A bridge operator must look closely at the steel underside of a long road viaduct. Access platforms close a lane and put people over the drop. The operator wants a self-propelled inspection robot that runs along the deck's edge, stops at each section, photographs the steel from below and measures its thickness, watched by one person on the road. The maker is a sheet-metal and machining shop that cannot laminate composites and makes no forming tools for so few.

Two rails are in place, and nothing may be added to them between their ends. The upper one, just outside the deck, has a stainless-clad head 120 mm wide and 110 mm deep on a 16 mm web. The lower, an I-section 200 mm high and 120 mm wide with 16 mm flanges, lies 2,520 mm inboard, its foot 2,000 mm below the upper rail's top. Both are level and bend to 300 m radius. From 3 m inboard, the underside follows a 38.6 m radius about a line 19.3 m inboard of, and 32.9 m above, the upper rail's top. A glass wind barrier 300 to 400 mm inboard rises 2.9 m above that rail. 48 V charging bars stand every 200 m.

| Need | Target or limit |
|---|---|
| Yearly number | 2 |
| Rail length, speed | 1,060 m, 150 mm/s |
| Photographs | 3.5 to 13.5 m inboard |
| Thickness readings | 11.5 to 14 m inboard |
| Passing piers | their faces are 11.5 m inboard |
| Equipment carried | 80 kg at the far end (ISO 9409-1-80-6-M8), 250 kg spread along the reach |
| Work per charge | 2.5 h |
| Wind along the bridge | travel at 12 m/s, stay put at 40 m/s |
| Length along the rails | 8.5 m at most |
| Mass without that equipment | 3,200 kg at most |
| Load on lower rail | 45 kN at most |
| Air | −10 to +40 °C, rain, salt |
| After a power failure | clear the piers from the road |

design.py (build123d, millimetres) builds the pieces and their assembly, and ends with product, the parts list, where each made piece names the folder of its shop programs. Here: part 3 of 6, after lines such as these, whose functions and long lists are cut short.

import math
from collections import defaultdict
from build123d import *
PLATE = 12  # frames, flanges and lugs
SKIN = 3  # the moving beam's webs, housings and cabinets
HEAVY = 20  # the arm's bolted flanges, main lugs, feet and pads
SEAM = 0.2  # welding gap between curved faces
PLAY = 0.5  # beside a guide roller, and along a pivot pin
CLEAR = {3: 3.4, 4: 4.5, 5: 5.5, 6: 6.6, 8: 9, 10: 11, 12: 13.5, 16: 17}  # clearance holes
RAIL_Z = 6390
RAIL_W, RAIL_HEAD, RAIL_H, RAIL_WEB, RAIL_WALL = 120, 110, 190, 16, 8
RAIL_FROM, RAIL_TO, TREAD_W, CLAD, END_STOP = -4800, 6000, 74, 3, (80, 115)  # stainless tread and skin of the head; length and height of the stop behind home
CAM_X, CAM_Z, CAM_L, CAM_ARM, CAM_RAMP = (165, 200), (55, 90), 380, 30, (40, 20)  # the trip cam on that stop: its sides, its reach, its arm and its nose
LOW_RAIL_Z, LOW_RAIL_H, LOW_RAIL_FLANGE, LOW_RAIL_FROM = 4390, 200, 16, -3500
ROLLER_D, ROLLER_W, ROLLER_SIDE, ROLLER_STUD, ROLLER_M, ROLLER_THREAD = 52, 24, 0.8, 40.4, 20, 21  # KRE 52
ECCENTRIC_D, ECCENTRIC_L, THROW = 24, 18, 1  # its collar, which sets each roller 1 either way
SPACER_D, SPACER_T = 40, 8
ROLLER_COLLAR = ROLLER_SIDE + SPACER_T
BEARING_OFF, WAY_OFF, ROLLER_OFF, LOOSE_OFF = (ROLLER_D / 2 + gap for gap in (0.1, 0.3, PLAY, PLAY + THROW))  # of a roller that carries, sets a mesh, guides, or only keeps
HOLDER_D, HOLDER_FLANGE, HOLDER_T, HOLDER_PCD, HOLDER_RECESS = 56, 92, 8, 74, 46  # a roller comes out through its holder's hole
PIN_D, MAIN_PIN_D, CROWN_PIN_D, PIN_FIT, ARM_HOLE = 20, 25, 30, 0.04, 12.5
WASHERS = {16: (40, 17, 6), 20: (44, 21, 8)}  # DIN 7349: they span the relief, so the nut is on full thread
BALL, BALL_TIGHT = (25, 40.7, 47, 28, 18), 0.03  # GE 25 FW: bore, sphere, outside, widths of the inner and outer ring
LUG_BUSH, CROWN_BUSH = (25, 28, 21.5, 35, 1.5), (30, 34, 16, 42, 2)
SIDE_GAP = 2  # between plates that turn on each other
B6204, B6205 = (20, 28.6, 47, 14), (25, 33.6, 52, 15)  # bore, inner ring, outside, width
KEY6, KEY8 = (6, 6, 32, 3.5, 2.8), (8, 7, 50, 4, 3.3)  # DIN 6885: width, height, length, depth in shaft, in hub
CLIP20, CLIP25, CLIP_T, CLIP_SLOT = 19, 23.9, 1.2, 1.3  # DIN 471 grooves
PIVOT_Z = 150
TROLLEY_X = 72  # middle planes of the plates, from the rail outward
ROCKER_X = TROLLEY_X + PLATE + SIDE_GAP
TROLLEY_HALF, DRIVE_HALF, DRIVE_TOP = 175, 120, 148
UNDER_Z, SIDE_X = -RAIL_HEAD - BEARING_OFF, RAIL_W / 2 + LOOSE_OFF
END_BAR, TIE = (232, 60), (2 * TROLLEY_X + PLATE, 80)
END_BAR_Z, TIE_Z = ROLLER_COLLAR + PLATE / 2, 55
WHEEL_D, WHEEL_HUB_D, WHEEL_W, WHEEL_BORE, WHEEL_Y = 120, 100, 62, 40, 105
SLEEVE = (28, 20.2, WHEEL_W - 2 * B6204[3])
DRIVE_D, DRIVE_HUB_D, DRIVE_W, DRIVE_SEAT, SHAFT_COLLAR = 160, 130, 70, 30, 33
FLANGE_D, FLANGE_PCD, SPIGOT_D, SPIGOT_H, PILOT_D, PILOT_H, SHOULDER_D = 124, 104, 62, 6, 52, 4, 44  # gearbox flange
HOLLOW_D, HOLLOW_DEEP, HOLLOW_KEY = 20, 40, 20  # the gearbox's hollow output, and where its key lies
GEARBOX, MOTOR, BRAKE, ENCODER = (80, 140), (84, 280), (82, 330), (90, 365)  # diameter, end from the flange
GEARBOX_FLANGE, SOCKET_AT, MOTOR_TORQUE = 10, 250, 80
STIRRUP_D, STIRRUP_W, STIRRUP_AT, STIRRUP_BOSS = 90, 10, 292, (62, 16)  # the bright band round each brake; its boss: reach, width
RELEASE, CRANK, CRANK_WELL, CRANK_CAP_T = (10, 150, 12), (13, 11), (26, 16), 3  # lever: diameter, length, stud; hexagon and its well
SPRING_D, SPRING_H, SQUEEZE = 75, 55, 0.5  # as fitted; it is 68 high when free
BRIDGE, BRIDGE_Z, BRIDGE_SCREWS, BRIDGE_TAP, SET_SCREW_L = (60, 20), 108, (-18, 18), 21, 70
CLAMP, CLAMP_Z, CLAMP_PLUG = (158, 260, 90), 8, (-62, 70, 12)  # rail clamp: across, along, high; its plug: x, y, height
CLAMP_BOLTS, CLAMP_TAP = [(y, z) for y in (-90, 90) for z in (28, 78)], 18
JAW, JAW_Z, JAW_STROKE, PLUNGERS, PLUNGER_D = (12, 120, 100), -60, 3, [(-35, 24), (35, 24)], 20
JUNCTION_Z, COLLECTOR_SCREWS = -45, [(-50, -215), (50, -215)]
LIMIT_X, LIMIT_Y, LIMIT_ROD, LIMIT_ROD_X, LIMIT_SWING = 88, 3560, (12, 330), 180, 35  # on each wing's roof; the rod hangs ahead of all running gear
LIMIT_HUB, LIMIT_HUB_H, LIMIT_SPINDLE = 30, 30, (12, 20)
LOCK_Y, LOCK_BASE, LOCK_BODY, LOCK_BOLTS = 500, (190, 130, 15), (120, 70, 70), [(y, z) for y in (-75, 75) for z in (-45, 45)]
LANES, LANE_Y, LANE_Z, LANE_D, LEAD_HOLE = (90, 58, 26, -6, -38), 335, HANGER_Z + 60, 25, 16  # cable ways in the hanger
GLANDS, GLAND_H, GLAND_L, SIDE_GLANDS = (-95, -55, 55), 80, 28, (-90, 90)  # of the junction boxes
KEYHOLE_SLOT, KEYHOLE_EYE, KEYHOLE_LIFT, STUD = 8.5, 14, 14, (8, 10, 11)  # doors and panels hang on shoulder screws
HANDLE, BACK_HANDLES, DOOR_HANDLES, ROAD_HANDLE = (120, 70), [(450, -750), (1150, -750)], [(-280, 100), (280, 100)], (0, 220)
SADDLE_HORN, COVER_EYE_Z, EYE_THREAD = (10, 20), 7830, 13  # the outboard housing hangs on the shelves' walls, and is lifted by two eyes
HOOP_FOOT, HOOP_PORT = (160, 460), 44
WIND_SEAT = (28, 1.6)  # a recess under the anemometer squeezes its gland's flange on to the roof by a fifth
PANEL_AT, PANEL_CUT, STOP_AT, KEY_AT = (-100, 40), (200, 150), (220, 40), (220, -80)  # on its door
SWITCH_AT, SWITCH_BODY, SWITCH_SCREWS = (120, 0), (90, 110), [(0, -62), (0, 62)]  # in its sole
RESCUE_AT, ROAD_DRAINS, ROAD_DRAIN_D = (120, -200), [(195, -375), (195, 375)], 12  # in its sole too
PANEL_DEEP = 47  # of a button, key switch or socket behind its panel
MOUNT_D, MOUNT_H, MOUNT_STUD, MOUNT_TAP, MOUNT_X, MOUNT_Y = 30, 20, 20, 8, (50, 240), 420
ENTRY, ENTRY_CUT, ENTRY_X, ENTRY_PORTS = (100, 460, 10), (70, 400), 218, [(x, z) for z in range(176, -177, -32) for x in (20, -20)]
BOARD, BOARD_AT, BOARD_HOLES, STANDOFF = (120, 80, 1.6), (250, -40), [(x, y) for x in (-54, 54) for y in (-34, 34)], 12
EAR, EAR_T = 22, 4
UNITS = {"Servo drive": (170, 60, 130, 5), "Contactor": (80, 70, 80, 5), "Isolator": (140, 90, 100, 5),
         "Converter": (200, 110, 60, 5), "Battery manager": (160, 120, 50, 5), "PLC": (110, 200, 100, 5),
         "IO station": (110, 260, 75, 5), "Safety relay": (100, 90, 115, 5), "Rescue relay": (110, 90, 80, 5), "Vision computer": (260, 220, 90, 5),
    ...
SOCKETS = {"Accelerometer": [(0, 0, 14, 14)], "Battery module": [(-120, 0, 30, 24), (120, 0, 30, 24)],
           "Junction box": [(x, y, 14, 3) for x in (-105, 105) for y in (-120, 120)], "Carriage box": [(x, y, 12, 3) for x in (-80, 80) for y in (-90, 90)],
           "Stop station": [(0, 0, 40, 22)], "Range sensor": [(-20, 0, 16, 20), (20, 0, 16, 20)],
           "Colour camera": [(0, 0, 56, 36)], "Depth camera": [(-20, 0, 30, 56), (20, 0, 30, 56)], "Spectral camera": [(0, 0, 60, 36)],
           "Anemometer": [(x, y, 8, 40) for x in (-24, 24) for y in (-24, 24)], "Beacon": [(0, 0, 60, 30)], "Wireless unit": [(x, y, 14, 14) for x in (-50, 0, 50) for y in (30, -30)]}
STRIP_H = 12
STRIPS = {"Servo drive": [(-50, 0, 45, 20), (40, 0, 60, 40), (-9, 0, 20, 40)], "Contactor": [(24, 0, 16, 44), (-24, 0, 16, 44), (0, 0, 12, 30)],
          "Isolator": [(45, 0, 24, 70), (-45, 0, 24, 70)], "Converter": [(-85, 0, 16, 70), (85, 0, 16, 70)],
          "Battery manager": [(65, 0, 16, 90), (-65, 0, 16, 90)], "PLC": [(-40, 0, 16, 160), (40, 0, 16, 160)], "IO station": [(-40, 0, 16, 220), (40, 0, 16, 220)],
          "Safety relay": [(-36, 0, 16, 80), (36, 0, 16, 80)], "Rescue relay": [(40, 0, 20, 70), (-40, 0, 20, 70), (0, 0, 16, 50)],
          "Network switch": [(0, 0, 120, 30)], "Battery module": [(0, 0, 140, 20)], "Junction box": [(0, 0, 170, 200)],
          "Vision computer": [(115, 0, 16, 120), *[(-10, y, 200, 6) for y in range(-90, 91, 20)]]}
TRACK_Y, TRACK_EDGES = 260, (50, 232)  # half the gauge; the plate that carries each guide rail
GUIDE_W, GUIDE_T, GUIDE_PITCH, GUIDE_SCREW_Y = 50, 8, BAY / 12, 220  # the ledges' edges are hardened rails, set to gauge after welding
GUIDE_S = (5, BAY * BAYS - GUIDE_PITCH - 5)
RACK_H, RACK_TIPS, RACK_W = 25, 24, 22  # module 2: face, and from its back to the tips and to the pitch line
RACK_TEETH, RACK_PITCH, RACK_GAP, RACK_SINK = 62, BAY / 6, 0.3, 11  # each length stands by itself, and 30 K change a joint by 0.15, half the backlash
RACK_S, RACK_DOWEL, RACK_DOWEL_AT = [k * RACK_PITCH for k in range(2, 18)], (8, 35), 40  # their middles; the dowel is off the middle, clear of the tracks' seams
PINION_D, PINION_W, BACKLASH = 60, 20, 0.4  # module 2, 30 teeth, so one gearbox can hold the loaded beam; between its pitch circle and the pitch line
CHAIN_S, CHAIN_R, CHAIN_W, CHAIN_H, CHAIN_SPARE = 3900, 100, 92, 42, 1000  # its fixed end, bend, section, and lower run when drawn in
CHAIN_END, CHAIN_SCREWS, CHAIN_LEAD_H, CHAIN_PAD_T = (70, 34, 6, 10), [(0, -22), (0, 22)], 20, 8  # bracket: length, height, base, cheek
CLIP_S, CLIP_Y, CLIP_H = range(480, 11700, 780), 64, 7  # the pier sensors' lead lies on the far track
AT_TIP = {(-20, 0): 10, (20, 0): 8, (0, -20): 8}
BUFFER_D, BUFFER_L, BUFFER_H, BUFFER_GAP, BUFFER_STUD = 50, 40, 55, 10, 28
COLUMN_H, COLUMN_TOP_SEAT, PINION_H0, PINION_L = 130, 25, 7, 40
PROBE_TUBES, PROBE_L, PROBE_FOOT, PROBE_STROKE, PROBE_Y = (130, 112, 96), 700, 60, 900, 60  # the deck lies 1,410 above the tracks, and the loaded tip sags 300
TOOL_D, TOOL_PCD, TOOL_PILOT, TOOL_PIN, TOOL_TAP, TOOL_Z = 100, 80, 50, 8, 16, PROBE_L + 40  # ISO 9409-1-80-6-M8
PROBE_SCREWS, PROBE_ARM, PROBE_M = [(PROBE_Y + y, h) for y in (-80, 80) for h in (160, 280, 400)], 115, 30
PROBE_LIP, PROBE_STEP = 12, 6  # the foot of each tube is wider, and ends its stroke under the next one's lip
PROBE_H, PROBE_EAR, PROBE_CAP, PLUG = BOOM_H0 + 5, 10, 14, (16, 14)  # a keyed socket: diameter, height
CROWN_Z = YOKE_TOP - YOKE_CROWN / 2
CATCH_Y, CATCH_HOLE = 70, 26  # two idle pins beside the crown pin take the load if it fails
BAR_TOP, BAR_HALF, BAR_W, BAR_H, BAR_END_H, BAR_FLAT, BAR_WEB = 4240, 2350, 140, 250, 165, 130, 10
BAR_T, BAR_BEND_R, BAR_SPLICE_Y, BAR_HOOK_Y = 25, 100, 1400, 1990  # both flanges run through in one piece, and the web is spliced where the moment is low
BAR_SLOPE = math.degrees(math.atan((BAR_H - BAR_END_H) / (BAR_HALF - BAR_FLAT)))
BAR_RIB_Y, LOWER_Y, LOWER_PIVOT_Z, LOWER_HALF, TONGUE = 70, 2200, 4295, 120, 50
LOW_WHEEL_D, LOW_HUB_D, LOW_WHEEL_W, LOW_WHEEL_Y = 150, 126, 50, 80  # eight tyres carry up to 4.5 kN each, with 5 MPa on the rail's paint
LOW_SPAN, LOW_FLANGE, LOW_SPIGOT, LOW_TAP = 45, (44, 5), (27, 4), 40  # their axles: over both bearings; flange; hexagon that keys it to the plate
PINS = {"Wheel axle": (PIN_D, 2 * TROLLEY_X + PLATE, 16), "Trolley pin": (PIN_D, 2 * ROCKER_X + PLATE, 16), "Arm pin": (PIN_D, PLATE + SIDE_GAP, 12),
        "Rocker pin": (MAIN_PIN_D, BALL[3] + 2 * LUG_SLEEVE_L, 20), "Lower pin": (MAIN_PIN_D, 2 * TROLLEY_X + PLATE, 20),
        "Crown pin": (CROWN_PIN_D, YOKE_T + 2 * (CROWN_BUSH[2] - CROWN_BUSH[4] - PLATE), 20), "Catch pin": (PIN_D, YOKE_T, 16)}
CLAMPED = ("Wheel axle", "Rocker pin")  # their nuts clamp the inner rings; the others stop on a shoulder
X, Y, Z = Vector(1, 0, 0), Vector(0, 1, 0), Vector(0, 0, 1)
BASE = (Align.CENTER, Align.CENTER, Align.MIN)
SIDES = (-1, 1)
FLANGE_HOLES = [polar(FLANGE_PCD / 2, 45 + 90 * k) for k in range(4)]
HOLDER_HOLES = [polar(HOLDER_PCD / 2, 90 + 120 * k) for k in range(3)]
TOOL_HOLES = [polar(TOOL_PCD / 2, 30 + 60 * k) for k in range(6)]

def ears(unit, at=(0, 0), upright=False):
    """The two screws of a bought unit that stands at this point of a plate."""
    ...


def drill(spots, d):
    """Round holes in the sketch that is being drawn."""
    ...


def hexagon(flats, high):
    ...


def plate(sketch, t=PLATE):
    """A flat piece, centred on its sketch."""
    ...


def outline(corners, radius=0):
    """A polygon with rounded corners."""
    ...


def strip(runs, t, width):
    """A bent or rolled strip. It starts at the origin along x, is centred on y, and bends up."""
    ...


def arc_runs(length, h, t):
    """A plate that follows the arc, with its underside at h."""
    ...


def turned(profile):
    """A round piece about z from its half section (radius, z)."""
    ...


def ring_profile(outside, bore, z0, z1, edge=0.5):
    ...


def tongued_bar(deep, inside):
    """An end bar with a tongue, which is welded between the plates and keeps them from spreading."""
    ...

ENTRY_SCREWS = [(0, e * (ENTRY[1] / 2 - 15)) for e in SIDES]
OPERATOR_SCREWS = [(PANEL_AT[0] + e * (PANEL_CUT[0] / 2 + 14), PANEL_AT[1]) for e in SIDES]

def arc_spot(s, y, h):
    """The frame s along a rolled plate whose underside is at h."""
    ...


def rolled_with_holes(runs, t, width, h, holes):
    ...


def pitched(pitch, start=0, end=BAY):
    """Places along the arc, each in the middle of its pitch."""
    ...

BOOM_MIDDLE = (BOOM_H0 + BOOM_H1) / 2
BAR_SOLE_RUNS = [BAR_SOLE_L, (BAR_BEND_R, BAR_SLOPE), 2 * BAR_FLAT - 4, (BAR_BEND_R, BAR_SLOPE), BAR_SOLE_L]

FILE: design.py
def web_foot(y):
    """The lower edge of the bar's web."""
    return y, BAR_T - BAR_H + SEAM / 2 + (abs(y) - BAR_FLAT) * math.tan(math.radians(BAR_SLOPE))


def make_bar_web():
    with BuildSketch() as flat:
        add(outline([(-BAR_SPLICE_Y, -BAR_T), (BAR_SPLICE_Y, -BAR_T), *[web_foot(y) for y in (BAR_SPLICE_Y, BAR_FLAT, -BAR_FLAT, -BAR_SPLICE_Y)]]))
    return plate(flat, BAR_WEB)


def make_bar_end_web():
    with BuildSketch() as flat:
        add(outline([(BAR_SPLICE_Y, -BAR_T), (BAR_HALF, -BAR_T), web_foot(BAR_HALF), web_foot(BAR_SPLICE_Y)]))
    return plate(flat, BAR_WEB)


def make_bar_top():
    with BuildPart() as flange:
        Box(BAR_W, BAR_T, 2 * BAR_HALF)
    return flange.part


def make_bar_sole():
    return strip(BAR_SOLE_RUNS, BAR_T, BAR_W)


def make_bar_rib():
    with BuildSketch() as flat:
        Rectangle((BAR_W - BAR_WEB) / 2, BAR_H - 2 * BAR_T - SEAM)
    return plate(flat)


def make_bar_hook():
    """Reaches round the lower rail's foot, and catches the arm if a trolley or its pin fails."""
    base, throat, low = BAR_W / 2, RAIL_W / 2 + 12, LOW_RAIL_Z - BAR_TOP
    lip = low + LOW_RAIL_FLANGE + 12
    side = [(base, 0), (throat + 40, low - 60), (throat + 40, lip + 45), (25, lip + 45), (25, lip), (throat, lip), (throat, low - 20)]
    with BuildSketch() as flat:
        add(outline([*side, *[(-x, z) for x, z in reversed(side)]]))
        fillet([corner for corner in flat.vertices() if corner.Y > 0], 8)
    return plate(flat, HEAVY)


def make_bar_cap():
    with BuildSketch() as flat:
        Rectangle(BAR_W, BAR_END_H)
    return plate(flat)


def make_crown_lug():
    top = BAR_TOP - BAR_H - CROWN_Z
    with BuildSketch() as flat:
        add(outline([(-110, top), (-110, -15), (-90, -38), (90, -38), (110, -15), (110, top)]))
        drill([(0, 0)], CROWN_BUSH[1])
        drill([(e * CATCH_Y, 0) for e in SIDES], CATCH_HOLE)
    return plate(flat, HEAVY)


def make_bar_lug():
    low = BAR_TOP - LOWER_PIVOT_Z
    with BuildSketch() as flat:
        add(outline([(-70, low), (70, low), (70, low + 15), (25, 32), (-25, 32), (-70, low + 15)]))
        drill([(0, 0)], LUG_BUSH[1])
    return plate(flat, HEAVY)


def make_lower_end_bar():
    with BuildSketch() as flat:
        add(tongued_bar(END_BAR[1], TROLLEY_X - PLATE / 2))
        drill([(e * SIDE_X, 0) for e in SIDES], ECCENTRIC_D)
    return plate(flat)


LOW_WHEEL_Z, LOW_SEAT = LOW_RAIL_FLANGE + LOW_WHEEL_D / 2, -LOW_FLANGE[1] - 1  # a wheel's outer face, from its plate


def make_lower_plate():
    pivot, half, top = LOWER_PIVOT_Z - LOW_RAIL_Z, LOWER_HALF, LOW_WHEEL_Z + 40
    with BuildSketch() as flat:
        add(outline([(-half, top), (-half, -60), (-35, pivot - 38), (35, pivot - 38), (half, -60), (half, top)], 10))
        drill([(0, pivot)], MAIN_PIN_D)
        drill([(0, -ROLLER_OFF)], ECCENTRIC_D)
        with Locations(*[(e * LOW_WHEEL_Y, LOW_WHEEL_Z) for e in SIDES]):
            RegularPolygon((LOW_SPIGOT[0] + PLAY) / 2, 6, major_radius=False, mode=Mode.SUBTRACT)
    return plate(flat)


def lower_hub_profile():
    r, seat, lip, end = LOW_HUB_D / 2, (B6205[2] - BALL_TIGHT) / 2, SHOULDER_D / 2, -LOW_WHEEL_W
    outer, inner = -B6205[3], B6205[3] - LOW_SPAN
    return [(seat + 0.5, 0), (r - 1, 0), (r, -1), (r, end + 1), (r - 1, end), (seat + 0.5, end), (seat, end + 0.5), (seat, inner), (lip, inner), (lip, outer), (seat, outer), (seat, -0.5)]


def make_lower_hub():
    return turned(lower_hub_profile())  # two seats for 6205 bearings


LOW_GROOVE = LOW_SEAT - LOW_SPAN - CLIP_SLOT


def lower_axle_profile(groove=True):
    journal, collar, flange, spigot = (B6205[0] - PIN_FIT / 2) / 2, SHAFT_COLLAR / 2, LOW_FLANGE[0] / 2, math.ceil(LOW_SPIGOT[0] / math.sqrt(3))
    end, back, top = LOW_SEAT - LOW_WHEEL_W + PLAY, -LOW_FLANGE[1], LOW_SPIGOT[1]
    slot = [(journal, LOW_GROOVE), (CLIP25 / 2, LOW_GROOVE), (CLIP25 / 2, LOW_GROOVE + CLIP_SLOT), (journal, LOW_GROOVE + CLIP_SLOT)] * groove
    return [(0, end), (journal - 1, end), (journal, end + 1), *slot, (journal, LOW_SEAT), (collar, LOW_SEAT), (collar, back), (flange, back), (flange, 0), (spigot, 0), (spigot, top), (0, top)]


def make_lower_axle():
    """A stub that one bolt draws to the plate from outside, so its wheel is changed with the robot on its rails."""
    flats, high = LOW_SPIGOT
    with BuildPart() as axle:
        add(turned(lower_axle_profile()))  # for two 6205 bearings and a DIN 471 circlip
        with BuildSketch():
            Circle(LOW_FLANGE[0])
            RegularPolygon(flats / 2, 6, major_radius=False, mode=Mode.SUBTRACT)
        extrude(amount=high, mode=Mode.SUBTRACT)
        with Locations((0, 0, high)):
            Hole(8, LOW_TAP)
    return axle.part


# ---- Bought parts

CAP_HEADS = {3: (5.5, 2.5), 5: (8.5, 4), 6: (10, 5), 8: (13, 6)}  # ISO 4762: head, key
BUTTON_HEADS = {6: (10.5, 3.3, 4), 10: (17.5, 5.5, 6)}  # ISO 7380: head, its height, key
NUTS = {5: (8, 4.7, 6.2), 16: (24, 14.8, 19.1), 20: (30, 18, 22.8)}  # across flats, height, and height over the insert of a lock nut
FLANGE_BOLTS = {12: (16, 11.5, 26.6, 1.8), 16: (21, 14.4, 35, 2.4)}  # DIN 6921: across flats, height, flange, its edge
FLANGE_NUTS = {8: (13, 8, 17.9, 1.2), 10: (15, 10, 21.8, 1.5), 12: (18, 12, 26, 1.8), 16: (24, 16, 34.5, 2.4)}  # DIN 6923, likewise


def shank_profile(d, length):
    return [(d / 2, 0), (d / 2, 0.6 - length), (d / 2 - 0.6, -length), (0, -length)]


def socketed(profile, top, key, depth):
    with BuildPart() as screw:
        add(turned(profile))
        with BuildSketch(Plane.XY.offset(top)):
            RegularPolygon(key / 2, 6, major_radius=False)
        extrude(amount=-depth, mode=Mode.SUBTRACT)
    return screw.part


def make_cap_screw(d, length):
    head, key = CAP_HEADS[d]
    return socketed([(0, d), (head / 2 - d / 12, d), (head / 2, 0.9 * d), (head / 2, 0), *shank_profile(d, length)], d, key, 0.55 * d)


def make_button_screw(d, length):
    head, high, key = BUTTON_HEADS[d]
    return socketed([(0, high), (0.25 * head, high), (0.45 * head, 0.4 * high), (head / 2, 0.15 * high), (head / 2, 0), *shank_profile(d, length)], high, key, d / 3)


def flanged_hexagon(flats, high, flange, edge):
    with BuildPart() as head:
        add(hexagon(flats, high))
        add(turned([(0, 0), (flange / 2, 0), (flange / 2, edge), (flats / 2 - 0.5, 2 * edge), (0, 2 * edge)]))
    return head.part


def make_bolt(d, length):
    with BuildPart() as bolt:
        add(flanged_hexagon(*FLANGE_BOLTS[d]))
        add(turned([(0, 0), *shank_profile(d, length)]))
    return bolt.part


def make_flange_nut(d):
    with BuildPart() as nut:
        add(flanged_hexagon(*FLANGE_NUTS[d]))
        Cylinder(d / 2, 2 * d, align=BASE, mode=Mode.SUBTRACT)
    return nut.part


def make_nut(d, insert=False):
    flats, high, top = NUTS[d]
    with BuildPart() as nut:
        add(hexagon(flats, high))
        if insert:
            Cylinder(0.47 * flats, top, align=BASE)
        Cylinder(d / 2, 2 * high, align=BASE, mode=Mode.SUBTRACT)
    return nut.part


def make_washer(size):
    return turned(ring_profile(*size[:2], 0, size[2], size[2] / 10))


def make_set_screw():
    with BuildPart() as screw:
        add(hexagon(NUTS[16][0], 10))
        add(turned([(0, 0), *shank_profile(16, SET_SCREW_L)]))
    return screw.part


def make_shoulder_screw():
    d, length, tail = STUD
    top = length + 5.5
    return socketed([(0, top), (6, top), (6.5, top - 0.5), (6.5, length), (d / 2, length), (d / 2, 0), *shank_profile(6, tail)], top, 4, 3)


def make_eye_bolt():
    with BuildPart() as eye:
        add(turned([(0, 6), (8, 6), (10, 3), (10, 0), *shank_profile(8, EYE_THREAD)]))
        with Locations((0, 0, 18)):
            Torus(14, 4, rotation=(90, 0, 0))
    return eye.part


def make_handle():
    """Its bail lies folded on its plate."""
    length, wide = HANDLE
    with BuildPart() as handle:
        with BuildSketch():
            RectangleRounded(length, wide, 8)
        extrude(amount=SKIN)
        with BuildSketch(Plane.XY.offset(SKIN)):
            RectangleRounded(length - 10, wide - 10, 14)
            RectangleRounded(length - 28, wide - 28, 5, mode=Mode.SUBTRACT)
        extrude(amount=9)
    return handle.part


LEVER_PIN_L = 2 * PLATE + SIDE_GAP


def make_dowel(d, length):
    r, edge = d / 2, d / 10
    return turned([(0, 0), (r - edge, 0), (r, edge), (r, length - edge), (r - edge, length), (0, length)])


def make_inner_ring(size):
    return turned(ring_profile(size[1], size[0], 0, size[3], 0.6))


def make_outer_ring(size):
    return turned(ring_profile(size[2], size[1] + 0.6, 0, size[3], 0.6))


def make_bush(size):
    bore, outside, length, flange, thick = size
    r = bore / 2 + 0.02
    return turned([(r, thick), (flange / 2, thick), (flange / 2, 0), (outside / 2, 0), (outside / 2, thick - length + 0.5), (outside / 2 - 0.5, thick - length), (r, thick - length)])


def make_key(size):
    with BuildPart() as key:
        with BuildSketch():
            SlotOverall(size[2], size[0])
        extrude(amount=size[1])
    return key.part


def make_circlip(groove):
    r = groove / 2
    with BuildPart() as clip:
        with BuildSketch():
            with Locations((0, 0.6)):
                Circle(r + 2.4)
            with Locations((0, -r)):
                Rectangle(12, 7.4)
            Circle(r, mode=Mode.SUBTRACT)
            Rectangle(4, 2 * r, align=(Align.CENTER, Align.MAX), mode=Mode.SUBTRACT)
            drill([(e * 4, -r - 1.6) for e in SIDES], 2)
        extrude(amount=CLIP_T)
    return clip.part


def make_roller():
    """A sealed stud track roller on an eccentric collar."""
    r, top = ROLLER_D / 2, ROLLER_SIDE + ROLLER_W
    with BuildPart() as roller:  # its ring turns on needles, but is drawn in one with the stud
        add(socketed([(0, top), (r - 1, top), (r, top - 1), (r, ROLLER_SIDE + 1), (r - 1, ROLLER_SIDE), (18, ROLLER_SIDE), (18, 0), *shank_profile(ROLLER_M, ROLLER_STUD)], top, 10, 6))
        with Locations((-THROW, 0, -ECCENTRIC_L)):
            Cylinder((ECCENTRIC_D - PIN_FIT) / 2, ECCENTRIC_L, align=BASE)
    return roller.part


def make_ball(size):
    bore, sphere, _, wide, _ = size
    with BuildPart() as ball:
        Sphere(sphere / 2)
        Box(2 * sphere, 2 * sphere, wide, mode=Mode.INTERSECT)
        Cylinder(bore / 2, 2 * wide, mode=Mode.SUBTRACT)
    return ball.part


def make_ball_race(size):
    _, sphere, outside, _, wide = size
    with BuildPart() as race:
        Cylinder(outside / 2, wide)
        chamfer(race.edges().filter_by(GeomType.CIRCLE), 0.5)
        Sphere(sphere / 2 + 0.04, mode=Mode.SUBTRACT)
    return race.part


GUIDE_Y, GUIDE_SCREWS = TRACK_Y - GUIDE_W / 2, pitched(GUIDE_PITCH, *GUIDE_S)


def make_guide_rail():
    """Lengths of half a bay with scarfed joints, so the beam can grow under them. The carriages' rollers run on three of its faces."""
    holes = [(s - GUIDE_S[0], GUIDE_SCREW_Y - GUIDE_Y, CLEAR[8]) for s in GUIDE_SCREWS]
    return rolled_with_holes(arc_runs(GUIDE_S[1] - GUIDE_S[0], 0, GUIDE_T), GUIDE_T, GUIDE_W, 0, holes)  # drawn as one bar


def make_chain_end():
    length, high, base, cheek = CHAIN_END
    with BuildPart() as bracket:
        with BuildSketch():
            Rectangle(length, CHAIN_W)
            drill(CHAIN_SCREWS, CLEAR[6])
        extrude(amount=base)
        with Locations(*[(0, e * (CHAIN_W - cheek) / 2) for e in SIDES]):
            Box(length, cheek, high, align=BASE)
    return bracket.part


def make_cable_clip():
    with BuildPart() as clip:
        Box(20, 20, CLIP_H, align=BASE)
        with Locations((0, 0, 1)):
            Box(20, CLIP_H - 1 + GRIP_ROOM, CLIP_H, align=BASE, mode=Mode.SUBTRACT)
    return clip.part


def make_rail_clamp():
    """Its springs close both jaws on the rail's head whenever the robot stands or loses power. Its y is up, its z outboard."""
    (wide, long, high), middle, (plug_x, plug_y, plug_h) = CLAMP, ROCKER_X - PLATE / 2, CLAMP_PLUG
    with BuildPart() as body:
        with BuildSketch():
            with Locations((0, CLAMP_Z + high / 2)):
                RectangleRounded(long, high, 8)
        extrude(amount=wide)
        with Locations(*[(0, JAW_Z + JAW[2] / 2, middle + e * (RAIL_W + JAW[0] + JAW_STROKE) / 2) for e in SIDES]):
            Box(JAW[1] + 0.2, JAW[2] + 0.2, JAW[0] + JAW_STROKE, mode=Mode.SUBTRACT)
        with Locations(*[(y, z, middle) for y, z in PLUNGERS]):
            Cylinder(PLUNGER_D / 2 + 0.05, RAIL_W + 2, mode=Mode.SUBTRACT)
        with Locations(*CLAMP_BOLTS):
            Cylinder(6, CLAMP_TAP, align=BASE, mode=Mode.SUBTRACT)
        with Locations(Location((plug_y, CLAMP_Z + high, middle + plug_x), (-90, 0, 0))):
            Cylinder(PLUG[0] / 2, plug_h, align=BASE)
    return body.part


def make_clamp_jaw():
    with BuildPart() as jaw:
        with Locations((0, JAW_Z + JAW[2] / 2)):
            Box(*JAW[1:], JAW[0], align=BASE)
        with BuildSketch():
            with Locations(*PLUNGERS):
                Circle(PLUNGER_D / 2)
        extrude(amount=-RAIL_W / 3)
    return jaw.part


def make_home_lock():
    with BuildPart() as lock:
        with BuildSketch():
            RectangleRounded(*LOCK_BASE[:2], 10)
            drill(LOCK_BOLTS, CLEAR[12])
        extrude(amount=LOCK_BASE[2])
        with BuildSketch():
            RectangleRounded(*LOCK_BODY[:2], 8)
        extrude(amount=LOCK_BODY[2])
        Cylinder(15, LOCK_BODY[2] + 5, align=BASE)
    return lock.part


BOND = 0.2  # on the diameter, for the tyres' adhesive


def make_wheel_tyre():
    return turned(ring_profile(WHEEL_D, WHEEL_HUB_D + BOND, -WHEEL_W / 2, WHEEL_W / 2, 1))


def make_drive_tyre():
    return turned(ring_profile(DRIVE_D, DRIVE_HUB_D + BOND, -DRIVE_W / 2, DRIVE_W / 2, 1))


def make_lower_tyre():
    return turned(ring_profile(LOW_WHEEL_D, LOW_HUB_D + BOND, -LOW_WHEEL_W, 0, 1))


def make_gearbox():
    d, end = GEARBOX
    with BuildPart() as case:
        add(turned([(18.1, -PILOT_H), (PILOT_D / 2 - 0.5, -PILOT_H), (PILOT_D / 2 - 0.02, 0.5 - PILOT_H), (PILOT_D / 2 - 0.02, 0), (FLANGE_D / 2, 0), (FLANGE_D / 2, GEARBOX_FLANGE),
                    (d / 2 - 4, GEARBOX_FLANGE), (d / 2 - 4, 30), (d / 2, 34), (d / 2, end - 22), (d / 2 + 2, end - 20), (d / 2 + 2, end), (0, end), (0, 50), (24.1, 50), (24.1, 20), (18.1, 20)]))
        with Locations(*FLANGE_HOLES):
            Cylinder(CLEAR[8] / 2, GEARBOX_FLANGE, align=BASE, mode=Mode.SUBTRACT)
    return case.part

def make_gearbox_output():
    with BuildPart() as output:
        add(turned([(HOLLOW_D / 2, -3), (18.05, -3), (18.05, 20.05), (24, 20.05), (24, 49.95), (0, 49.95), (0, HOLLOW_DEEP + 2), (HOLLOW_D / 2, HOLLOW_DEEP + 2)]))
        with Locations((0, 0, -3)):
            Box(HOLLOW_D / 2 + KEY6[4], KEY6[0], HOLLOW_DEEP + 3, align=(Align.MIN, Align.CENTER, Align.MIN), mode=Mode.SUBTRACT)
    return output.part


SOCKET_R = MOTOR[0] / 2 + 45


def make_motor():
    d, end = MOTOR
    with BuildPart() as motor:
        with Locations((0, 0, GEARBOX[1])):
            Cylinder(d / 2, end - GEARBOX[1], align=BASE)
        with Locations(Location((0, 0, SOCKET_AT), (0, 90, 0))):
            Box(40, 40, d / 2 + 14, align=BASE)
            Cylinder(13, SOCKET_R, align=BASE)  # keyed M23 plug: power, brake and encoder
    return motor.part


def make_motor_brake():
    return turned([(0, MOTOR[1]), (BRAKE[0] / 2, MOTOR[1]), (BRAKE[0] / 2, BRAKE[1]), (0, BRAKE[1])])


def make_motor_encoder():
    """The motor's shaft ends in a hexagon for a crank or a cordless drill: 0.7 N m and 5,100 turns draw in the loaded beam."""
    r, end, well, floor = ENCODER[0] / 2, ENCODER[1], CRANK_WELL[0] / 2, ENCODER[1] - CRANK_WELL[1]
    with BuildPart() as encoder:
        add(turned([(0, BRAKE[1]), (r, BRAKE[1]), (r, end - 5), (r - 5, end), (well, end), (well, floor), (0, floor)]))
        with Locations((0, 0, floor)):
            add(hexagon(*CRANK))  # drawn in one with the case
    return encoder.part


def make_crank_cap():
    r, end = CRANK_WELL[0] / 2, ENCODER[1]
    return turned([(0, end - CRANK_CAP_T), (r, end - CRANK_CAP_T), (r, end - 0.5), (r - 0.5, end), (0, end)])


RELEASE_SEAT, RELEASE_TAP = Location((-STIRRUP_BOSS[0], 0, STIRRUP_AT), (0, -90, 0)), RELEASE[2] + 3


def make_brake_stirrup():
    """Rocked by a lever, it lifts the brake, and springs back."""
    reach, wide = STIRRUP_BOSS
    with BuildPart() as stirrup:
        with Locations((0, 0, STIRRUP_AT)):
            Cylinder(STIRRUP_D / 2, STIRRUP_W)
            Cylinder(STIRRUP_W / 2 - 1, STIRRUP_D + 12, rotation=(90, 0, 0))
            Box(reach, wide, wide, align=(Align.MAX, Align.CENTER, Align.CENTER))
            Cylinder(BRAKE[0] / 2, 2 * wide, mode=Mode.SUBTRACT)
        with Locations(RELEASE_SEAT):
            Hole(4, RELEASE_TAP)
    return stirrup.part


def make_release_lever():
    d, length, stud = RELEASE
    return turned([(0, length), (d - 3, length), (d - 1, length - 2), (d - 1, length - 50), (d / 2 + 1, length - 54), (d / 2 + 1, 0), *shank_profile(8, stud)])


def rubber_block(d, high, m, stud, tapped=0):
    """A rubber cylinder on a steel plate with a stud."""
    top = [(0, high - tapped), (m / 2, high - tapped), (m / 2, high)] if tapped else [(0, high)]
    return turned([*top, (d / 2 - 2, high), (d / 2, high - 2), (d / 2, 0), *shank_profile(m, stud)])


def make_rubber_spring():
    return rubber_block(SPRING_D, SPRING_H + SQUEEZE, 12, PLATE)  # drawn a little into the set screw that squeezes it


def make_buffer():
    return rubber_block(BUFFER_D, BUFFER_L, 10, BUFFER_STUD)


def make_cabinet_mount():
    return rubber_block(MOUNT_D, MOUNT_H, 8, MOUNT_STUD, MOUNT_TAP)


RACK_L, RACK_SCREWS = RACK_PITCH - RACK_GAP, [e * GUIDE_PITCH / 2 for e in SIDES]


def make_rack():
    """A short straight length of module 2, set by a gauge and drawn to the arc by two screws. Its dowel takes the thrust, and the beam grows freely under its ends."""
    with BuildPart() as rack:  # drawn to the pitch line
        add(rolled_with_holes(arc_runs(RACK_L, 0, RACK_H), RACK_H, RACK_W, 0, [(RACK_L / 2 + RACK_DOWEL_AT, 0, RACK_DOWEL[0])]))
        with Locations(*[arc_spot(RACK_L / 2 + u, 0, 0) * Pos(0, 0, RACK_H) for u in RACK_SCREWS]):
            CounterBoreHole(CLEAR[6] / 2, 5.5, RACK_SINK, RACK_H + 1)
    return rack.part


def make_pinion():
    with BuildPart() as pinion:
        add(turned([(HOLLOW_D / 2, 0), (PINION_D / 2, 0), (PINION_D / 2, PINION_W), (25, PINION_W), (25, PINION_L), (HOLLOW_D / 2, PINION_L)]))
        Box(HOLLOW_D / 2 + KEY6[4], KEY6[0], PINION_L, align=(Align.MIN, Align.CENTER, Align.MIN), mode=Mode.SUBTRACT)
    return pinion.part


def make_unit(name):
    """A housed unit on two ears."""
    length, width, high, screw = UNITS[name]
    with BuildPart() as unit:
        with BuildSketch():
            RectangleRounded(length + 2 * EAR, min(width - 10, 60), 4)
            drill(ears(name), CLEAR[screw])
        extrude(amount=EAR_T)
        with BuildSketch():
            RectangleRounded(length, width, min(length, width) / 10)
        extrude(amount=high)
        chamfer(unit.edges().group_by(Axis.Z)[-1], 2)
        for x, y, d, h in SOCKETS.get(name, ()):
            with Locations((x, y, high)):
                Cylinder(d / 2, h, align=BASE)
        for x, y, a, b in STRIPS.get(name, ()):
            with Locations((x, y, high)):
                Box(a, b, STRIP_H, align=BASE)
    return unit.part


def make_junction_box():
    length, width, high, _ = UNITS["Junction box"]
    with BuildPart() as box:
        add(make_unit("Junction box"))
        with Locations(*[Location((e * length / 2, y, high / 2), (0, e * 90, 0)) for e in SIDES for y in SIDE_GLANDS],
                       *[Location((x, width / 2, GLAND_H), (-90, 0, 0)) for x in (*GLANDS, -GLANDS[0])]):
            Cylinder(14, GLAND_L, align=BASE)
        with Locations(*[Location((e * (length / 2 - 20), 0, high), (90, 0, 0)) for e in SIDES]):
            Cylinder(9, width - 80)  # a hinge and a clasp down the sides of the lid
        with Locations(*[(0, e * 55, high + STRIP_H) for e in SIDES]):
            Box(length - 75, 4, 4, mode=Mode.SUBTRACT)  # seams
        with Locations((0, 80, high + STRIP_H)):
            Cylinder(14, 8, align=BASE)  # lock
    return box.part


def make_rail_sensor():
    _, width, high, _ = UNITS["Rail sensor"]
    with BuildPart() as sensor:
        add(make_unit("Rail sensor"))
        with Locations(*[Location((x, width / 2, high / 2), (-90, 0, 0)) for x in (-35, 35)]):
            Cylinder(24, 8, align=BASE)  # sender and receiver
    return sensor.part


def range_plug(e):
    """The top of one of a range sensor's two sockets."""
    _, width, high, _ = UNITS["Range sensor"]
    return Pos(e * 20, -width / 2 - PLUG[1], high / 2)


def make_range_sensor():
    length, width, high, _ = UNITS["Range sensor"]
    with BuildPart() as sensor:
        add(make_unit("Range sensor"))
        with Locations(Location((0, width / 2, high / 2), (-90, 0, 0)), Location((length / 2, 0, high * 0.7), (0, 90, 0))):
            Cylinder(18, 4, align=BASE)
        with Locations(*[range_plug(e) * Rot(-90, 0, 0) for e in SIDES]):
            Cylinder(PLUG[0] / 2, PLUG[1], align=BASE)
    return sensor.part


LIMIT_AXIS = Location((0, LIMIT_X - LIMIT_ROD_X, LIMIT_HUB_H), (90, 0, 0))  # of the spindle, at the rod


def make_limit_switch():
    """The cam at its end of the rail turns the rod by 15 degrees and trips it, 115 before the bumper meets the stop. The robot halts in 30."""
    (d, length), end = LIMIT_SPINDLE, LIMIT_AXIS * Pos(0, 0, -LIMIT_HUB / 2 - PLAY) * Rot(180, 0, 0)
    with BuildPart() as switch:
        add(make_unit("Limit switch"))
        with Locations(end):
            Cylinder(LIMIT_HUB / 2, LIMIT_ROD_X - LIMIT_X - LIMIT_HUB, align=BASE)
            Cylinder(d / 2, length, align=BASE, mode=Mode.SUBTRACT)
    return switch.part


def make_limit_head():
    r, spindle, end = LIMIT_HUB / 2, (LIMIT_SPINDLE[0] - PIN_FIT) / 2, -LIMIT_HUB / 2 - LIMIT_SPINDLE[1]
    with BuildPart() as head:
        add(turned([(0, r), (r - 2, r), (r, r - 2), (r, -r), (spindle, -r), (spindle, end), (0, end)]))
        Cylinder(LIMIT_ROD[0] / 2, 2 * LIMIT_HUB, rotation=(0, 90, 0), mode=Mode.SUBTRACT)
    return head.part


def make_limit_rod():
    d, length = LIMIT_ROD
    return turned([(0, length), (d / 2 - 1, length), (d / 2, length - 1), *shank_profile(d, d)[1:]])


def make_main_switch():
    d, deep = SWITCH_BODY
    with BuildPart() as switch:
        with BuildSketch():
            RectangleRounded(d + 20, d + 55, 10)
            drill(SWITCH_SCREWS, CLEAR[5])
        extrude(amount=7)
        with BuildSketch():
            Circle(d / 2)
        extrude(amount=-deep)
        with BuildSketch():
            SlotOverall(d, 24)  # the handle, which takes a padlock
        extrude(amount=40)
    return switch.part


def make_anemometer():
    high = UNITS["Anemometer"][2]
    with BuildPart() as head:
        add(make_unit("Anemometer"))
        with Locations((0, 0, high + 40)):
            Cylinder(39, 14, align=BASE)
        Cylinder(WIND_SEAT[0] / 2, WIND_SEAT[1], align=BASE, mode=Mode.SUBTRACT)
    return head.part


def make_collector():
    """Two sprung shoes that meet the charging station's bars. Its y is up, its z outboard."""
    z = COLLECTOR_SCREWS[0][1]
    with BuildPart() as collector:
        with BuildSketch():
            add(outline([(-70, z + 20), (70, z + 20), (70, z - 130), (-70, z - 130)], 8))
            drill(COLLECTOR_SCREWS, CLEAR[8])
        extrude(amount=8)
        with BuildSketch(Plane.XY.offset(40)):
            add(outline([(-90, z - 120), (90, z - 120), (90, z - 350), (10, z - 350), (-90, z - 280)], 10))
        extrude(amount=-100)
        with Locations((0, z - 170, -60), (0, z - 240, -60)):
            Box(120, 30, 30)
    return collector.part


def make_bumper(size, screws):
    wide, high, deep = size
    with BuildPart() as bumper:
        Box(wide, high, deep, align=BASE)
        fillet(bumper.edges().group_by(Axis.Z)[-1].filter_by(Axis.Y), 12)
        with Locations(*[(0, u) for u in screws]):
            Cylinder(3, 12, align=BASE, mode=Mode.SUBTRACT)
    return bumper.part


def panel_stem(deep):
    return [(11, 0), (11, -16), (10, -16), (10, -deep), (0, -deep)]


def make_lamp():
    return turned([(0, 16), (14, 15), (24, 10), (28, 4), (28, 0), *panel_stem(45)])


def make_stop_button():
    return turned([(0, 39), (12, 38), (20, 30), (20, 20), (9, 20), (9, 11), (14.75, 11), (14.75, 0), *panel_stem(PANEL_DEEP)])


def make_key_switch():
    """While its key is held over, the robot may creep away from a tripped bumper or limit switch, and draw in its beam."""
    with BuildPart() as switch:
        add(turned([(0, 11), (9.5, 11), (9.5, 9), (13.5, 9), (15, 7.5), (15, 0), *panel_stem(PANEL_DEEP)]))
        with Locations((0, 0, 11)):
            Box(2, 8, 20, mode=Mode.SUBTRACT)
    return switch.part


def make_rescue_socket():
    return turned([(0, 26), (13, 26), (15, 24), (15, 3), (17, 3), (17, 0), *panel_stem(PANEL_DEEP)])


def make_drain_plug():
    """Ends flush with the sole's inside, so no water stands there."""
    r = ROAD_DRAIN_D / 2
    return turned([(2, 6), (r + 2, 6), (r + 4, 4), (r + 4, 0), (r, 0), (r, -SKIN), (2, -SKIN)])


def make_thin_nut(d, flats, high=6):
    with BuildPart() as nut:
        add(hexagon(flats, high))
        Cylinder(d / 2, 2 * high, mode=Mode.SUBTRACT)
    return nut.part


def make_operator_panel():
    with BuildPart() as panel:
        with BuildSketch():
            RectangleRounded(PANEL_CUT[0] + 50, PANEL_CUT[1] + 30, 8)
            drill([(x - PANEL_AT[0], 0) for x, _ in OPERATOR_SCREWS], CLEAR[5])
        extrude(amount=7)
        with BuildSketch():
            RectangleRounded(PANEL_CUT[0] - 2, PANEL_CUT[1] - 2, 4)
        extrude(amount=-50)
        with Locations((0, 0, 7)):
            Box(PANEL_CUT[0] - 30, PANEL_CUT[1] - 30, 3, mode=Mode.SUBTRACT)  # screen
    return panel.part


def make_aerial():
    return turned([(0, 420), (5, 420), (8, 70), (14, 60), (14, 0), *shank_profile(12, 14)])


def make_gland_plate(leads):
    """Split inserts clamp and seal each cable; the spare places are blind."""
    with BuildPart() as entry:
        with BuildSketch():
            RectangleRounded(*ENTRY[:2], 8)
            drill(ENTRY_SCREWS, CLEAR[5])
            for port, d in zip(ENTRY_PORTS, leads):
                drill([port], d + GRIP_ROOM)
        extrude(amount=ENTRY[2])
    return entry.part


GRIP_ROOM = 0.2


def make_gland(d, leads):
    """A split grommet that fills its hole and clamps its cables: {place: diameter}."""
    r = d / 2
    with BuildPart() as gland:
        add(turned([(0, 2), (r + 3, 2), (r + 3, 0), (r, 0), (r, 1 - PLATE), (r - 1, -PLATE), (0, -PLATE)]))
        for at, lead_d in leads.items():
            with Locations(at):
                Cylinder((lead_d + GRIP_ROOM) / 2, 3 * PLATE, mode=Mode.SUBTRACT)
    return gland.part


def make_grommet(d):
    """Pushed into a hole up to its flange."""
    r = d / 2
    return turned([(r - 2, 2), (r + 3, 2), (r + 3, 0), (r, 0), (r, 1 - PLATE), (r - 1, -PLATE), (r - 2, -PLATE)])


def make_cable_sleeve():
    """Stands in the mast cap, and leads the cable through the roof into the hoop."""
    r, top = HOOP_PORT / 2, SKIN + PLATE
    return turned([(r - 4, top), (r - 2, top), (r - 0.5, top - 2), (r - 0.5, 0), (r, 0), (r, 1 - PLATE), (r - 1, -PLATE), (r - 4, -PLATE)])


def make_standoff():
    with BuildPart() as post:
        add(hexagon(5.5, STANDOFF))
        add(turned([(0, 0), *shank_profile(3, 5)]))
        with Locations((0, 0, STANDOFF)):
            Cylinder(1.5, 14, mode=Mode.SUBTRACT)
    return post.part


PROBE_PLUGS = [BOOM_MIDDLE + x - PROBE_H for x, y in AT_TIP if y == 0]  # for its motor, and for the probe's lead, which runs up inside it


def probe_tube(k, play, top, travel=0):
    """The outside of an inner tube, or the room in which it runs."""
    side, lip = PROBE_TUBES[k] + play, PROBE_L + (k - 2) * PROBE_LIP
    with BuildPart() as tube:
        with Locations((0, 0, PROBE_FOOT)):
            Box(side, side, top - PROBE_FOOT, align=BASE)
            Box(side + PROBE_STEP, side + PROBE_STEP, lip - travel - PROBE_FOOT, align=BASE)
    return tube.part


def make_probe_actuator():
    side = PROBE_TUBES[0]
    with BuildPart() as body:
        Box(side, side, PROBE_L, align=BASE)
        chamfer(body.edges().filter_by(Axis.Z).group_by(Axis.X)[0], 8)
        with BuildSketch(Plane((side / 2, 0, 0), Y, X)):
            with Locations(*[(0, h - PROBE_H) for y, h in PROBE_SCREWS if y > PROBE_Y]):
                RectangleRounded(side + 60, 40, 5)
            drill([(y - PROBE_Y, h - PROBE_H) for y, h in PROBE_SCREWS], CLEAR[8])
        extrude(amount=-PROBE_EAR)
        with Locations(*[Location((0, -side / 2, z), (90, 0, 0)) for z in PROBE_PLUGS]):
            Cylinder(PLUG[0] / 2, PLUG[1], align=BASE)
        add(probe_tube(1, 0.2, PROBE_L), mode=Mode.SUBTRACT)
    return body.part


def make_probe_stage():
    with BuildPart() as stage:
        add(probe_tube(1, 0, PROBE_L + PROBE_LIP, PROBE_STROKE / 2))
        add(probe_tube(2, 0.2, PROBE_L + PROBE_LIP), mode=Mode.SUBTRACT)
    return stage.part


def make_probe_slide():
    """The innermost tube, with the tool flange."""
    side, cap = PROBE_TUBES[2], PROBE_L + PROBE_CAP
    with BuildPart() as slide:
        add(probe_tube(2, 0, cap, PROBE_STROKE / 2))
        Box(side - 10, side - 10, cap, align=BASE, mode=Mode.SUBTRACT)
        with Locations((0, 0, cap)):
            Box(PROBE_TUBES[0], PROBE_TUBES[0], PROBE_CAP, align=BASE)
            Cylinder(TOOL_D / 2, TOOL_Z - cap, align=BASE)
        with Locations((0, 0, TOOL_Z)):
            Hole(TOOL_PILOT / 2, 6)
            with Locations((TOOL_PCD / 2, 0)):
                Hole(TOOL_PIN / 2, 10)
            with Locations(*TOOL_HOLES):
                Hole(4, TOOL_TAP)
    return slide.part


def make_probe():
    return turned([(0, 60), (12, 60), (12, 35), (20, 30), (20, 0), (PROBE_M / 2, 0), (PROBE_M / 2, -40), (8, -40), (8, -70), (0, -70)])


def rail(start, corners, hollow=False):
    with BuildPart() as bar:
        with BuildSketch(Plane.XZ.offset(-start)):
            add(outline([*corners, *[(-x, z) for x, z in reversed(corners)]]))
            if hollow:
                with Locations((0, -RAIL_HEAD / 2)):
                    RectangleRounded(RAIL_W - 2 * (CLAD + RAIL_WALL), RAIL_HEAD - 2 * (CLAD + RAIL_WALL), RAIL_WALL, mode=Mode.SUBTRACT)
        extrude(amount=start - RAIL_TO)
    return bar.part


def make_upper_rail():
    half, low = RAIL_W / 2 - CLAD, CLAD - RAIL_HEAD
    return rail(RAIL_FROM, [(half, -CLAD), (half, low), (RAIL_WEB / 2, low), (RAIL_WEB / 2, -RAIL_H)], hollow=True)


def make_rail_tread():
    return rail(RAIL_FROM, [(TREAD_W / 2, 0), (TREAD_W / 2, -CLAD)])  # unpainted, where the wheels run


def make_rail_cladding():
    """Unpainted round each side of the head, where rollers and jaws bear."""
    half, web, edge, low = RAIL_W / 2, RAIL_WEB / 2, TREAD_W / 2, CLAD - RAIL_HEAD
    with BuildPart() as skin:
        with BuildSketch(Plane.XZ):
            add(outline([(edge, 0), (half, 0), (half, -RAIL_HEAD), (web, -RAIL_HEAD), (web, low), (half - CLAD, low), (half - CLAD, -CLAD), (edge, -CLAD)]))
        extrude(amount=(RAIL_TO - RAIL_FROM) / 2, both=True)
    return skin.part


def make_end_stop():
    length, high = END_STOP
    with BuildPart() as stop:
        with BuildSketch(Plane.YZ):
            add(outline([(RAIL_FROM, 0), (RAIL_FROM + length, 0), (RAIL_FROM + length, high), (RAIL_FROM + length - 20, high)]))
        extrude(amount=RAIL_W / 2, both=True)
    return stop.part


def make_trip_cam():
    """Reaches from the end stop toward the robot, outboard of the tip's bumper. The rail's other end has its like."""
    (inner, outer), (low, top), (run, drop) = CAM_X, CAM_Z, CAM_RAMP
    face = RAIL_FROM + END_STOP[0]
    back, nose = face - CAM_ARM - 10, face + CAM_L
    with BuildPart() as cam:
        with BuildSketch(Plane.YZ.offset(inner)):
            add(outline([(back, low), (nose, low), (nose, top - drop), (nose - run, top), (back, top)]))
        extrude(amount=outer - inner)
        with Locations((RAIL_W / 2, back, low)):
            Box(inner - RAIL_W / 2, CAM_ARM, top - low, align=Align.MIN)
    return cam.part


def make_lower_rail():
    half, flange = RAIL_W / 2, LOW_RAIL_FLANGE
    return rail(LOW_RAIL_FROM, [(half, 0), (half, flange), (5, flange), (5, LOW_RAIL_H - flange), (half, LOW_RAIL_H - flange), (half, LOW_RAIL_H)])


# ---- Where each copy goes, what moves with it, and the order of assembly

PLACES, BODIES, JOINS, ORDER = defaultdict(list), defaultdict(list, bridge=[]), [], []
JOINTS, LOOPS, COUPLES, FOLLOWERS, SPRINGS, DRIVES, STOPS = [], [], [], [], [], [], []
CLADDING = {-1: "Rail cladding-1", 1: "Rail cladding-2"}


def aim(at, z, x=None):
    """A place whose z points this way."""
    return Location(Plane(at, x, z) if x else Plane(at, z_dir=z))


def lengthwise(x, y, z, e=1):
    """For a plate that stands along the bridge, its own x toward e times y."""
    return aim((x, y, z), X * e, Y * e)


def across(x, y, z):
    """For a plate that stands across the bridge."""
    return aim((x, y, z), -Y, X)


def level(x, y, z, e=1):
    """For a plate that lies flat, its own x toward e times y."""
    return aim((x, y, z), Z, Y * e)


def point(frame, *at):
    return [round(v, 3) for v in (frame * Pos(*at)).position]


def way(frame, toward):
    return [round(v, 6) for v in (frame * Pos(toward)).position - frame.position]


class Bench:
    """A sub-assembly that is built aside. Places and directions are given in its own frame."""

    def __init__(self, name, frame=Location(), body="carrier"):
        self.name, self.frame, self.body, self.steps = name, frame, body, []

    def copy(self, piece, at, body=None):
        PLACES[piece].append(self.frame * at)
        name = f"{piece}-{len(PLACES[piece])}"
        BODIES[body or self.body].append(name)
        return name

    def step(self, names, come, travel, **more):
        move = {"path": [way(self.frame, leg) for leg in come]} if isinstance(come, list) else {"from": way(self.frame, come), "travel": travel}
        self.steps.append({"put": names, **(move if self.steps else {}), **more})

    def put(self, piece, at, come=Z, travel=400, body=None, **joins):
        """One copy, with what it is joined to: weld=[...], press=[...]."""
        name = self.copy(piece, at, body)
        self.step([name], come, travel)
        JOINS.extend([name, other, kind] for kind, others in joins.items() for other in others)
        return name

    def each(self, piece, frame, spots, z=0, travel=60, body=None):
        """Screws or nuts at these spots of a face, which all come along its z."""
        names = [self.copy(piece, frame * Pos(x, y, z), body) for x, y in spots]
        self.step(names, Vector(way(frame, Z)), travel)
        return names

    def take(self, other, come, travel=400, **more):
        ORDER.append({"group": other.name, "steps": other.steps})
        self.step(["@" + other.name], come, travel, **more)

    def hinge(self, name, on, at, axis, **more):
        JOINTS.append({"name": name, "type": "hinge", "on": on, "moves": name, "at": point(self.frame, *at), "axis": way(self.frame, axis), **more})

    def slide(self, name, on, at, axis, stroke, **more):
        self.hinge(name, on, at, axis, type="slide", range=[0, stroke], **more)

    def on_rail(self, z):
        """The rail closes a loop through this carrier."""
        LOOPS.append({"between": ["bridge", self.body], "type": "slot", "at": point(self.frame, 0, 0, z), "axis": [0, 0, 1], "along": [0, 1, 0]})

    def rolls(self, name, tyre, centre, rail="Rail tread-1", **more):
        """A wheel that runs on top of a rail or its flange."""
        self.hinge(name, self.body, centre, -X)
        COUPLES.append({"follows": name, "drive": "travel", "between": [tyre, rail], "friction": True, **more})

    def roller(self, at, toward, throw, clear=None):
        """A guide roller in the hole at this point, with its spacer and nut. Its eccentric is turned toward throw."""
        stud = Vector(at) + throw * THROW
        self.put("Roller spacer", aim(Vector(at) + toward * SPACER_T / 2, toward), [toward * 5, clear] if clear else toward, 120)
        self.put("Guide roller", aim(stud + toward * SPACER_T, toward, throw), [toward * (ROLLER_STUD + 2), clear] if clear else toward, 120)
        self.put("Roller nut", aim(stud - toward * PLATE, -toward), -toward, 60)

    def held_roller(self, at, out, throw, body=None):
        """A guide roller in its holder, which is screwed to the plate's outer face at this point."""
        face, stud = aim(at, out, Z.cross(out)), Vector(at) + throw * THROW
        held = Bench(f"roller holder {len(PLACES['Roller holder']) + 1}", self.frame, body or self.body)
        held.put("Roller holder", face)
        roller = held.put("Guide roller", aim(stud - out * (PLATE + SPACER_T), -out, throw), -out, 120)
        held.put("Roller nut", aim(stud, out), out, 60)
        self.take(held, out, 120)
        self.each("Screw M8x20", face, HOLDER_HOLES, HOLDER_T, body=body)
        return roller

    def bush(self, plate_name, at, toward, clear=None, piece="Pivot bush"):
        self.put(piece, aim(at, toward), [toward * 18, clear] if clear else toward, 60, press=[plate_name])

    def grommet(self, at, wall, piece=f"Grommet {LANE_D}"):
        """Grommets and glands hold by their oversize and a lip, and are drawn at the hole's size as pressed in"""
        self.put(piece, at, Vector(way(at, Z)), 40, press=[wall])

    def pin(self, piece, middle, body=None):
        """A pin across the bridge with its head outboard, its washer and its lock nut."""
        _, grip, m = PINS[piece]
        seat = Vector(middle) - X * (grip / 2 + PLAY * (piece not in CLAMPED))
        self.put(piece, aim(Vector(middle) + X * grip / 2, X), X, grip + 100, body)
        self.put(f"Washer M{m}", aim(seat, -X), -X, 120, body)
        self.put(f"Lock nut M{m}", aim(seat - X * WASHERS[m][2], -X), -X, 120, body)

    def bearing(self, piece, at, inner_body, outer_body, seat=None, shaft=None):
        rings = self.copy(piece + " inner ring", at, inner_body), self.copy(piece + " outer ring", at, outer_body)
        self.step(list(rings), Vector(way(at, Z)), 200)
        JOINS.extend([ring_name, other, "press"] for ring_name, other in zip(rings, (shaft, seat)) if other)
        return rings

    def key(self, frame, key, d, z, body):
        return self.put(f"Key {key[0]}", frame * aim((d / 2 - key[3], 0, z), X, Z), Vector(way(frame, X)), 40, body)

    def unit(self, name, at, screw, travel=300, body=None):
        """A bought unit and the screws in its ears."""
        copy = self.put(name, at, Vector(way(at, Z)), travel, body)
        self.each(screw, at, ears(name), EAR_T, UNITS[name][2] + 60, body)
        return copy

    def nuts(self, piece, face, spots, behind):
        """Nuts or screws on the back of a face."""
        self.each(piece, face * Rot(180, 0, 0), [(x, -y) for x, y in spots], behind, 40)

    def gear_motor(self, at, turn, output_body, screw):
        case = [self.copy(piece, at * Rot(0, 0, turn)) for piece in ("Gearbox", "Motor", "Motor brake", "Brake stirrup", "Motor encoder", "Crank cap")]
        output = self.copy("Gearbox output", at, output_body)
        self.step([*case, output], Vector(way(at, Z)), 400)
        self.each(screw, at, FLANGE_HOLES, GEARBOX_FLANGE, 400)
        return [case[0], output]


def build_load_wheel(trolley, y):
    name = f"{trolley.name} wheel {'a' if y < 0 else 'b'}"
    wheel = Bench(name, trolley.frame * aim((0, y, WHEEL_D / 2), X), name)
    hub = wheel.put("Wheel hub", Location())
    tyre = wheel.put("Wheel tyre", Location(), glue=[hub])
    wheel.bearing("Wheel bearing", aim((0, 0, -SLEEVE[2] / 2), -Z), trolley.body, name, seat=hub)
    wheel.put("Axle sleeve", Location(), body=trolley.body)
    wheel.bearing("Wheel bearing", Pos(0, 0, SLEEVE[2] / 2), trolley.body, name, seat=hub)
    trolley.take(wheel, Z)
    for e in SIDES:
        trolley.put("Axle sleeve", aim((e * (WHEEL_W + SLEEVE[2]) / 2, y, WHEEL_D / 2), X))
        trolley.put("Shim", aim((e * (WHEEL_W / 2 + SLEEVE[2]), y, WHEEL_D / 2), X * e))
    trolley.pin("Wheel axle", (0, y, WHEEL_D / 2))
    trolley.rolls(name, tyre, (0, y, WHEEL_D / 2))


def build_trolley(name, y, e):
    trolley = Bench(name, Pos(0, y, RAIL_Z), name)
    bar_y, outside = -e * (TROLLEY_HALF + END_BAR[1] / 2), TROLLEY_X + PLATE / 2
    bar = trolley.put("End bar", Pos(0, bar_y, END_BAR_Z))
    plates = [trolley.put("Trolley plate", lengthwise(f * TROLLEY_X, 0, 0, e), X * f, weld=[bar]) for f in SIDES]
    trolley.put("Tie plate", across(0, e * (TROLLEY_HALF + PLATE / 2), TIE_Z), Y * e, weld=plates)
    for f, side in zip(SIDES, plates):
        trolley.bush(side, (f * outside, 0, PIVOT_Z), X * f)
        trolley.roller((f * SIDE_X, bar_y, ROLLER_COLLAR), -Z, -X * f)  # set close: these steer the group
        trolley.held_roller((f * outside, 0, UNDER_Z), X * f, Y)
    for f in SIDES:
        build_load_wheel(trolley, f * WHEEL_Y)
    trolley.on_rail(-RAIL_HEAD / 2)
    return trolley
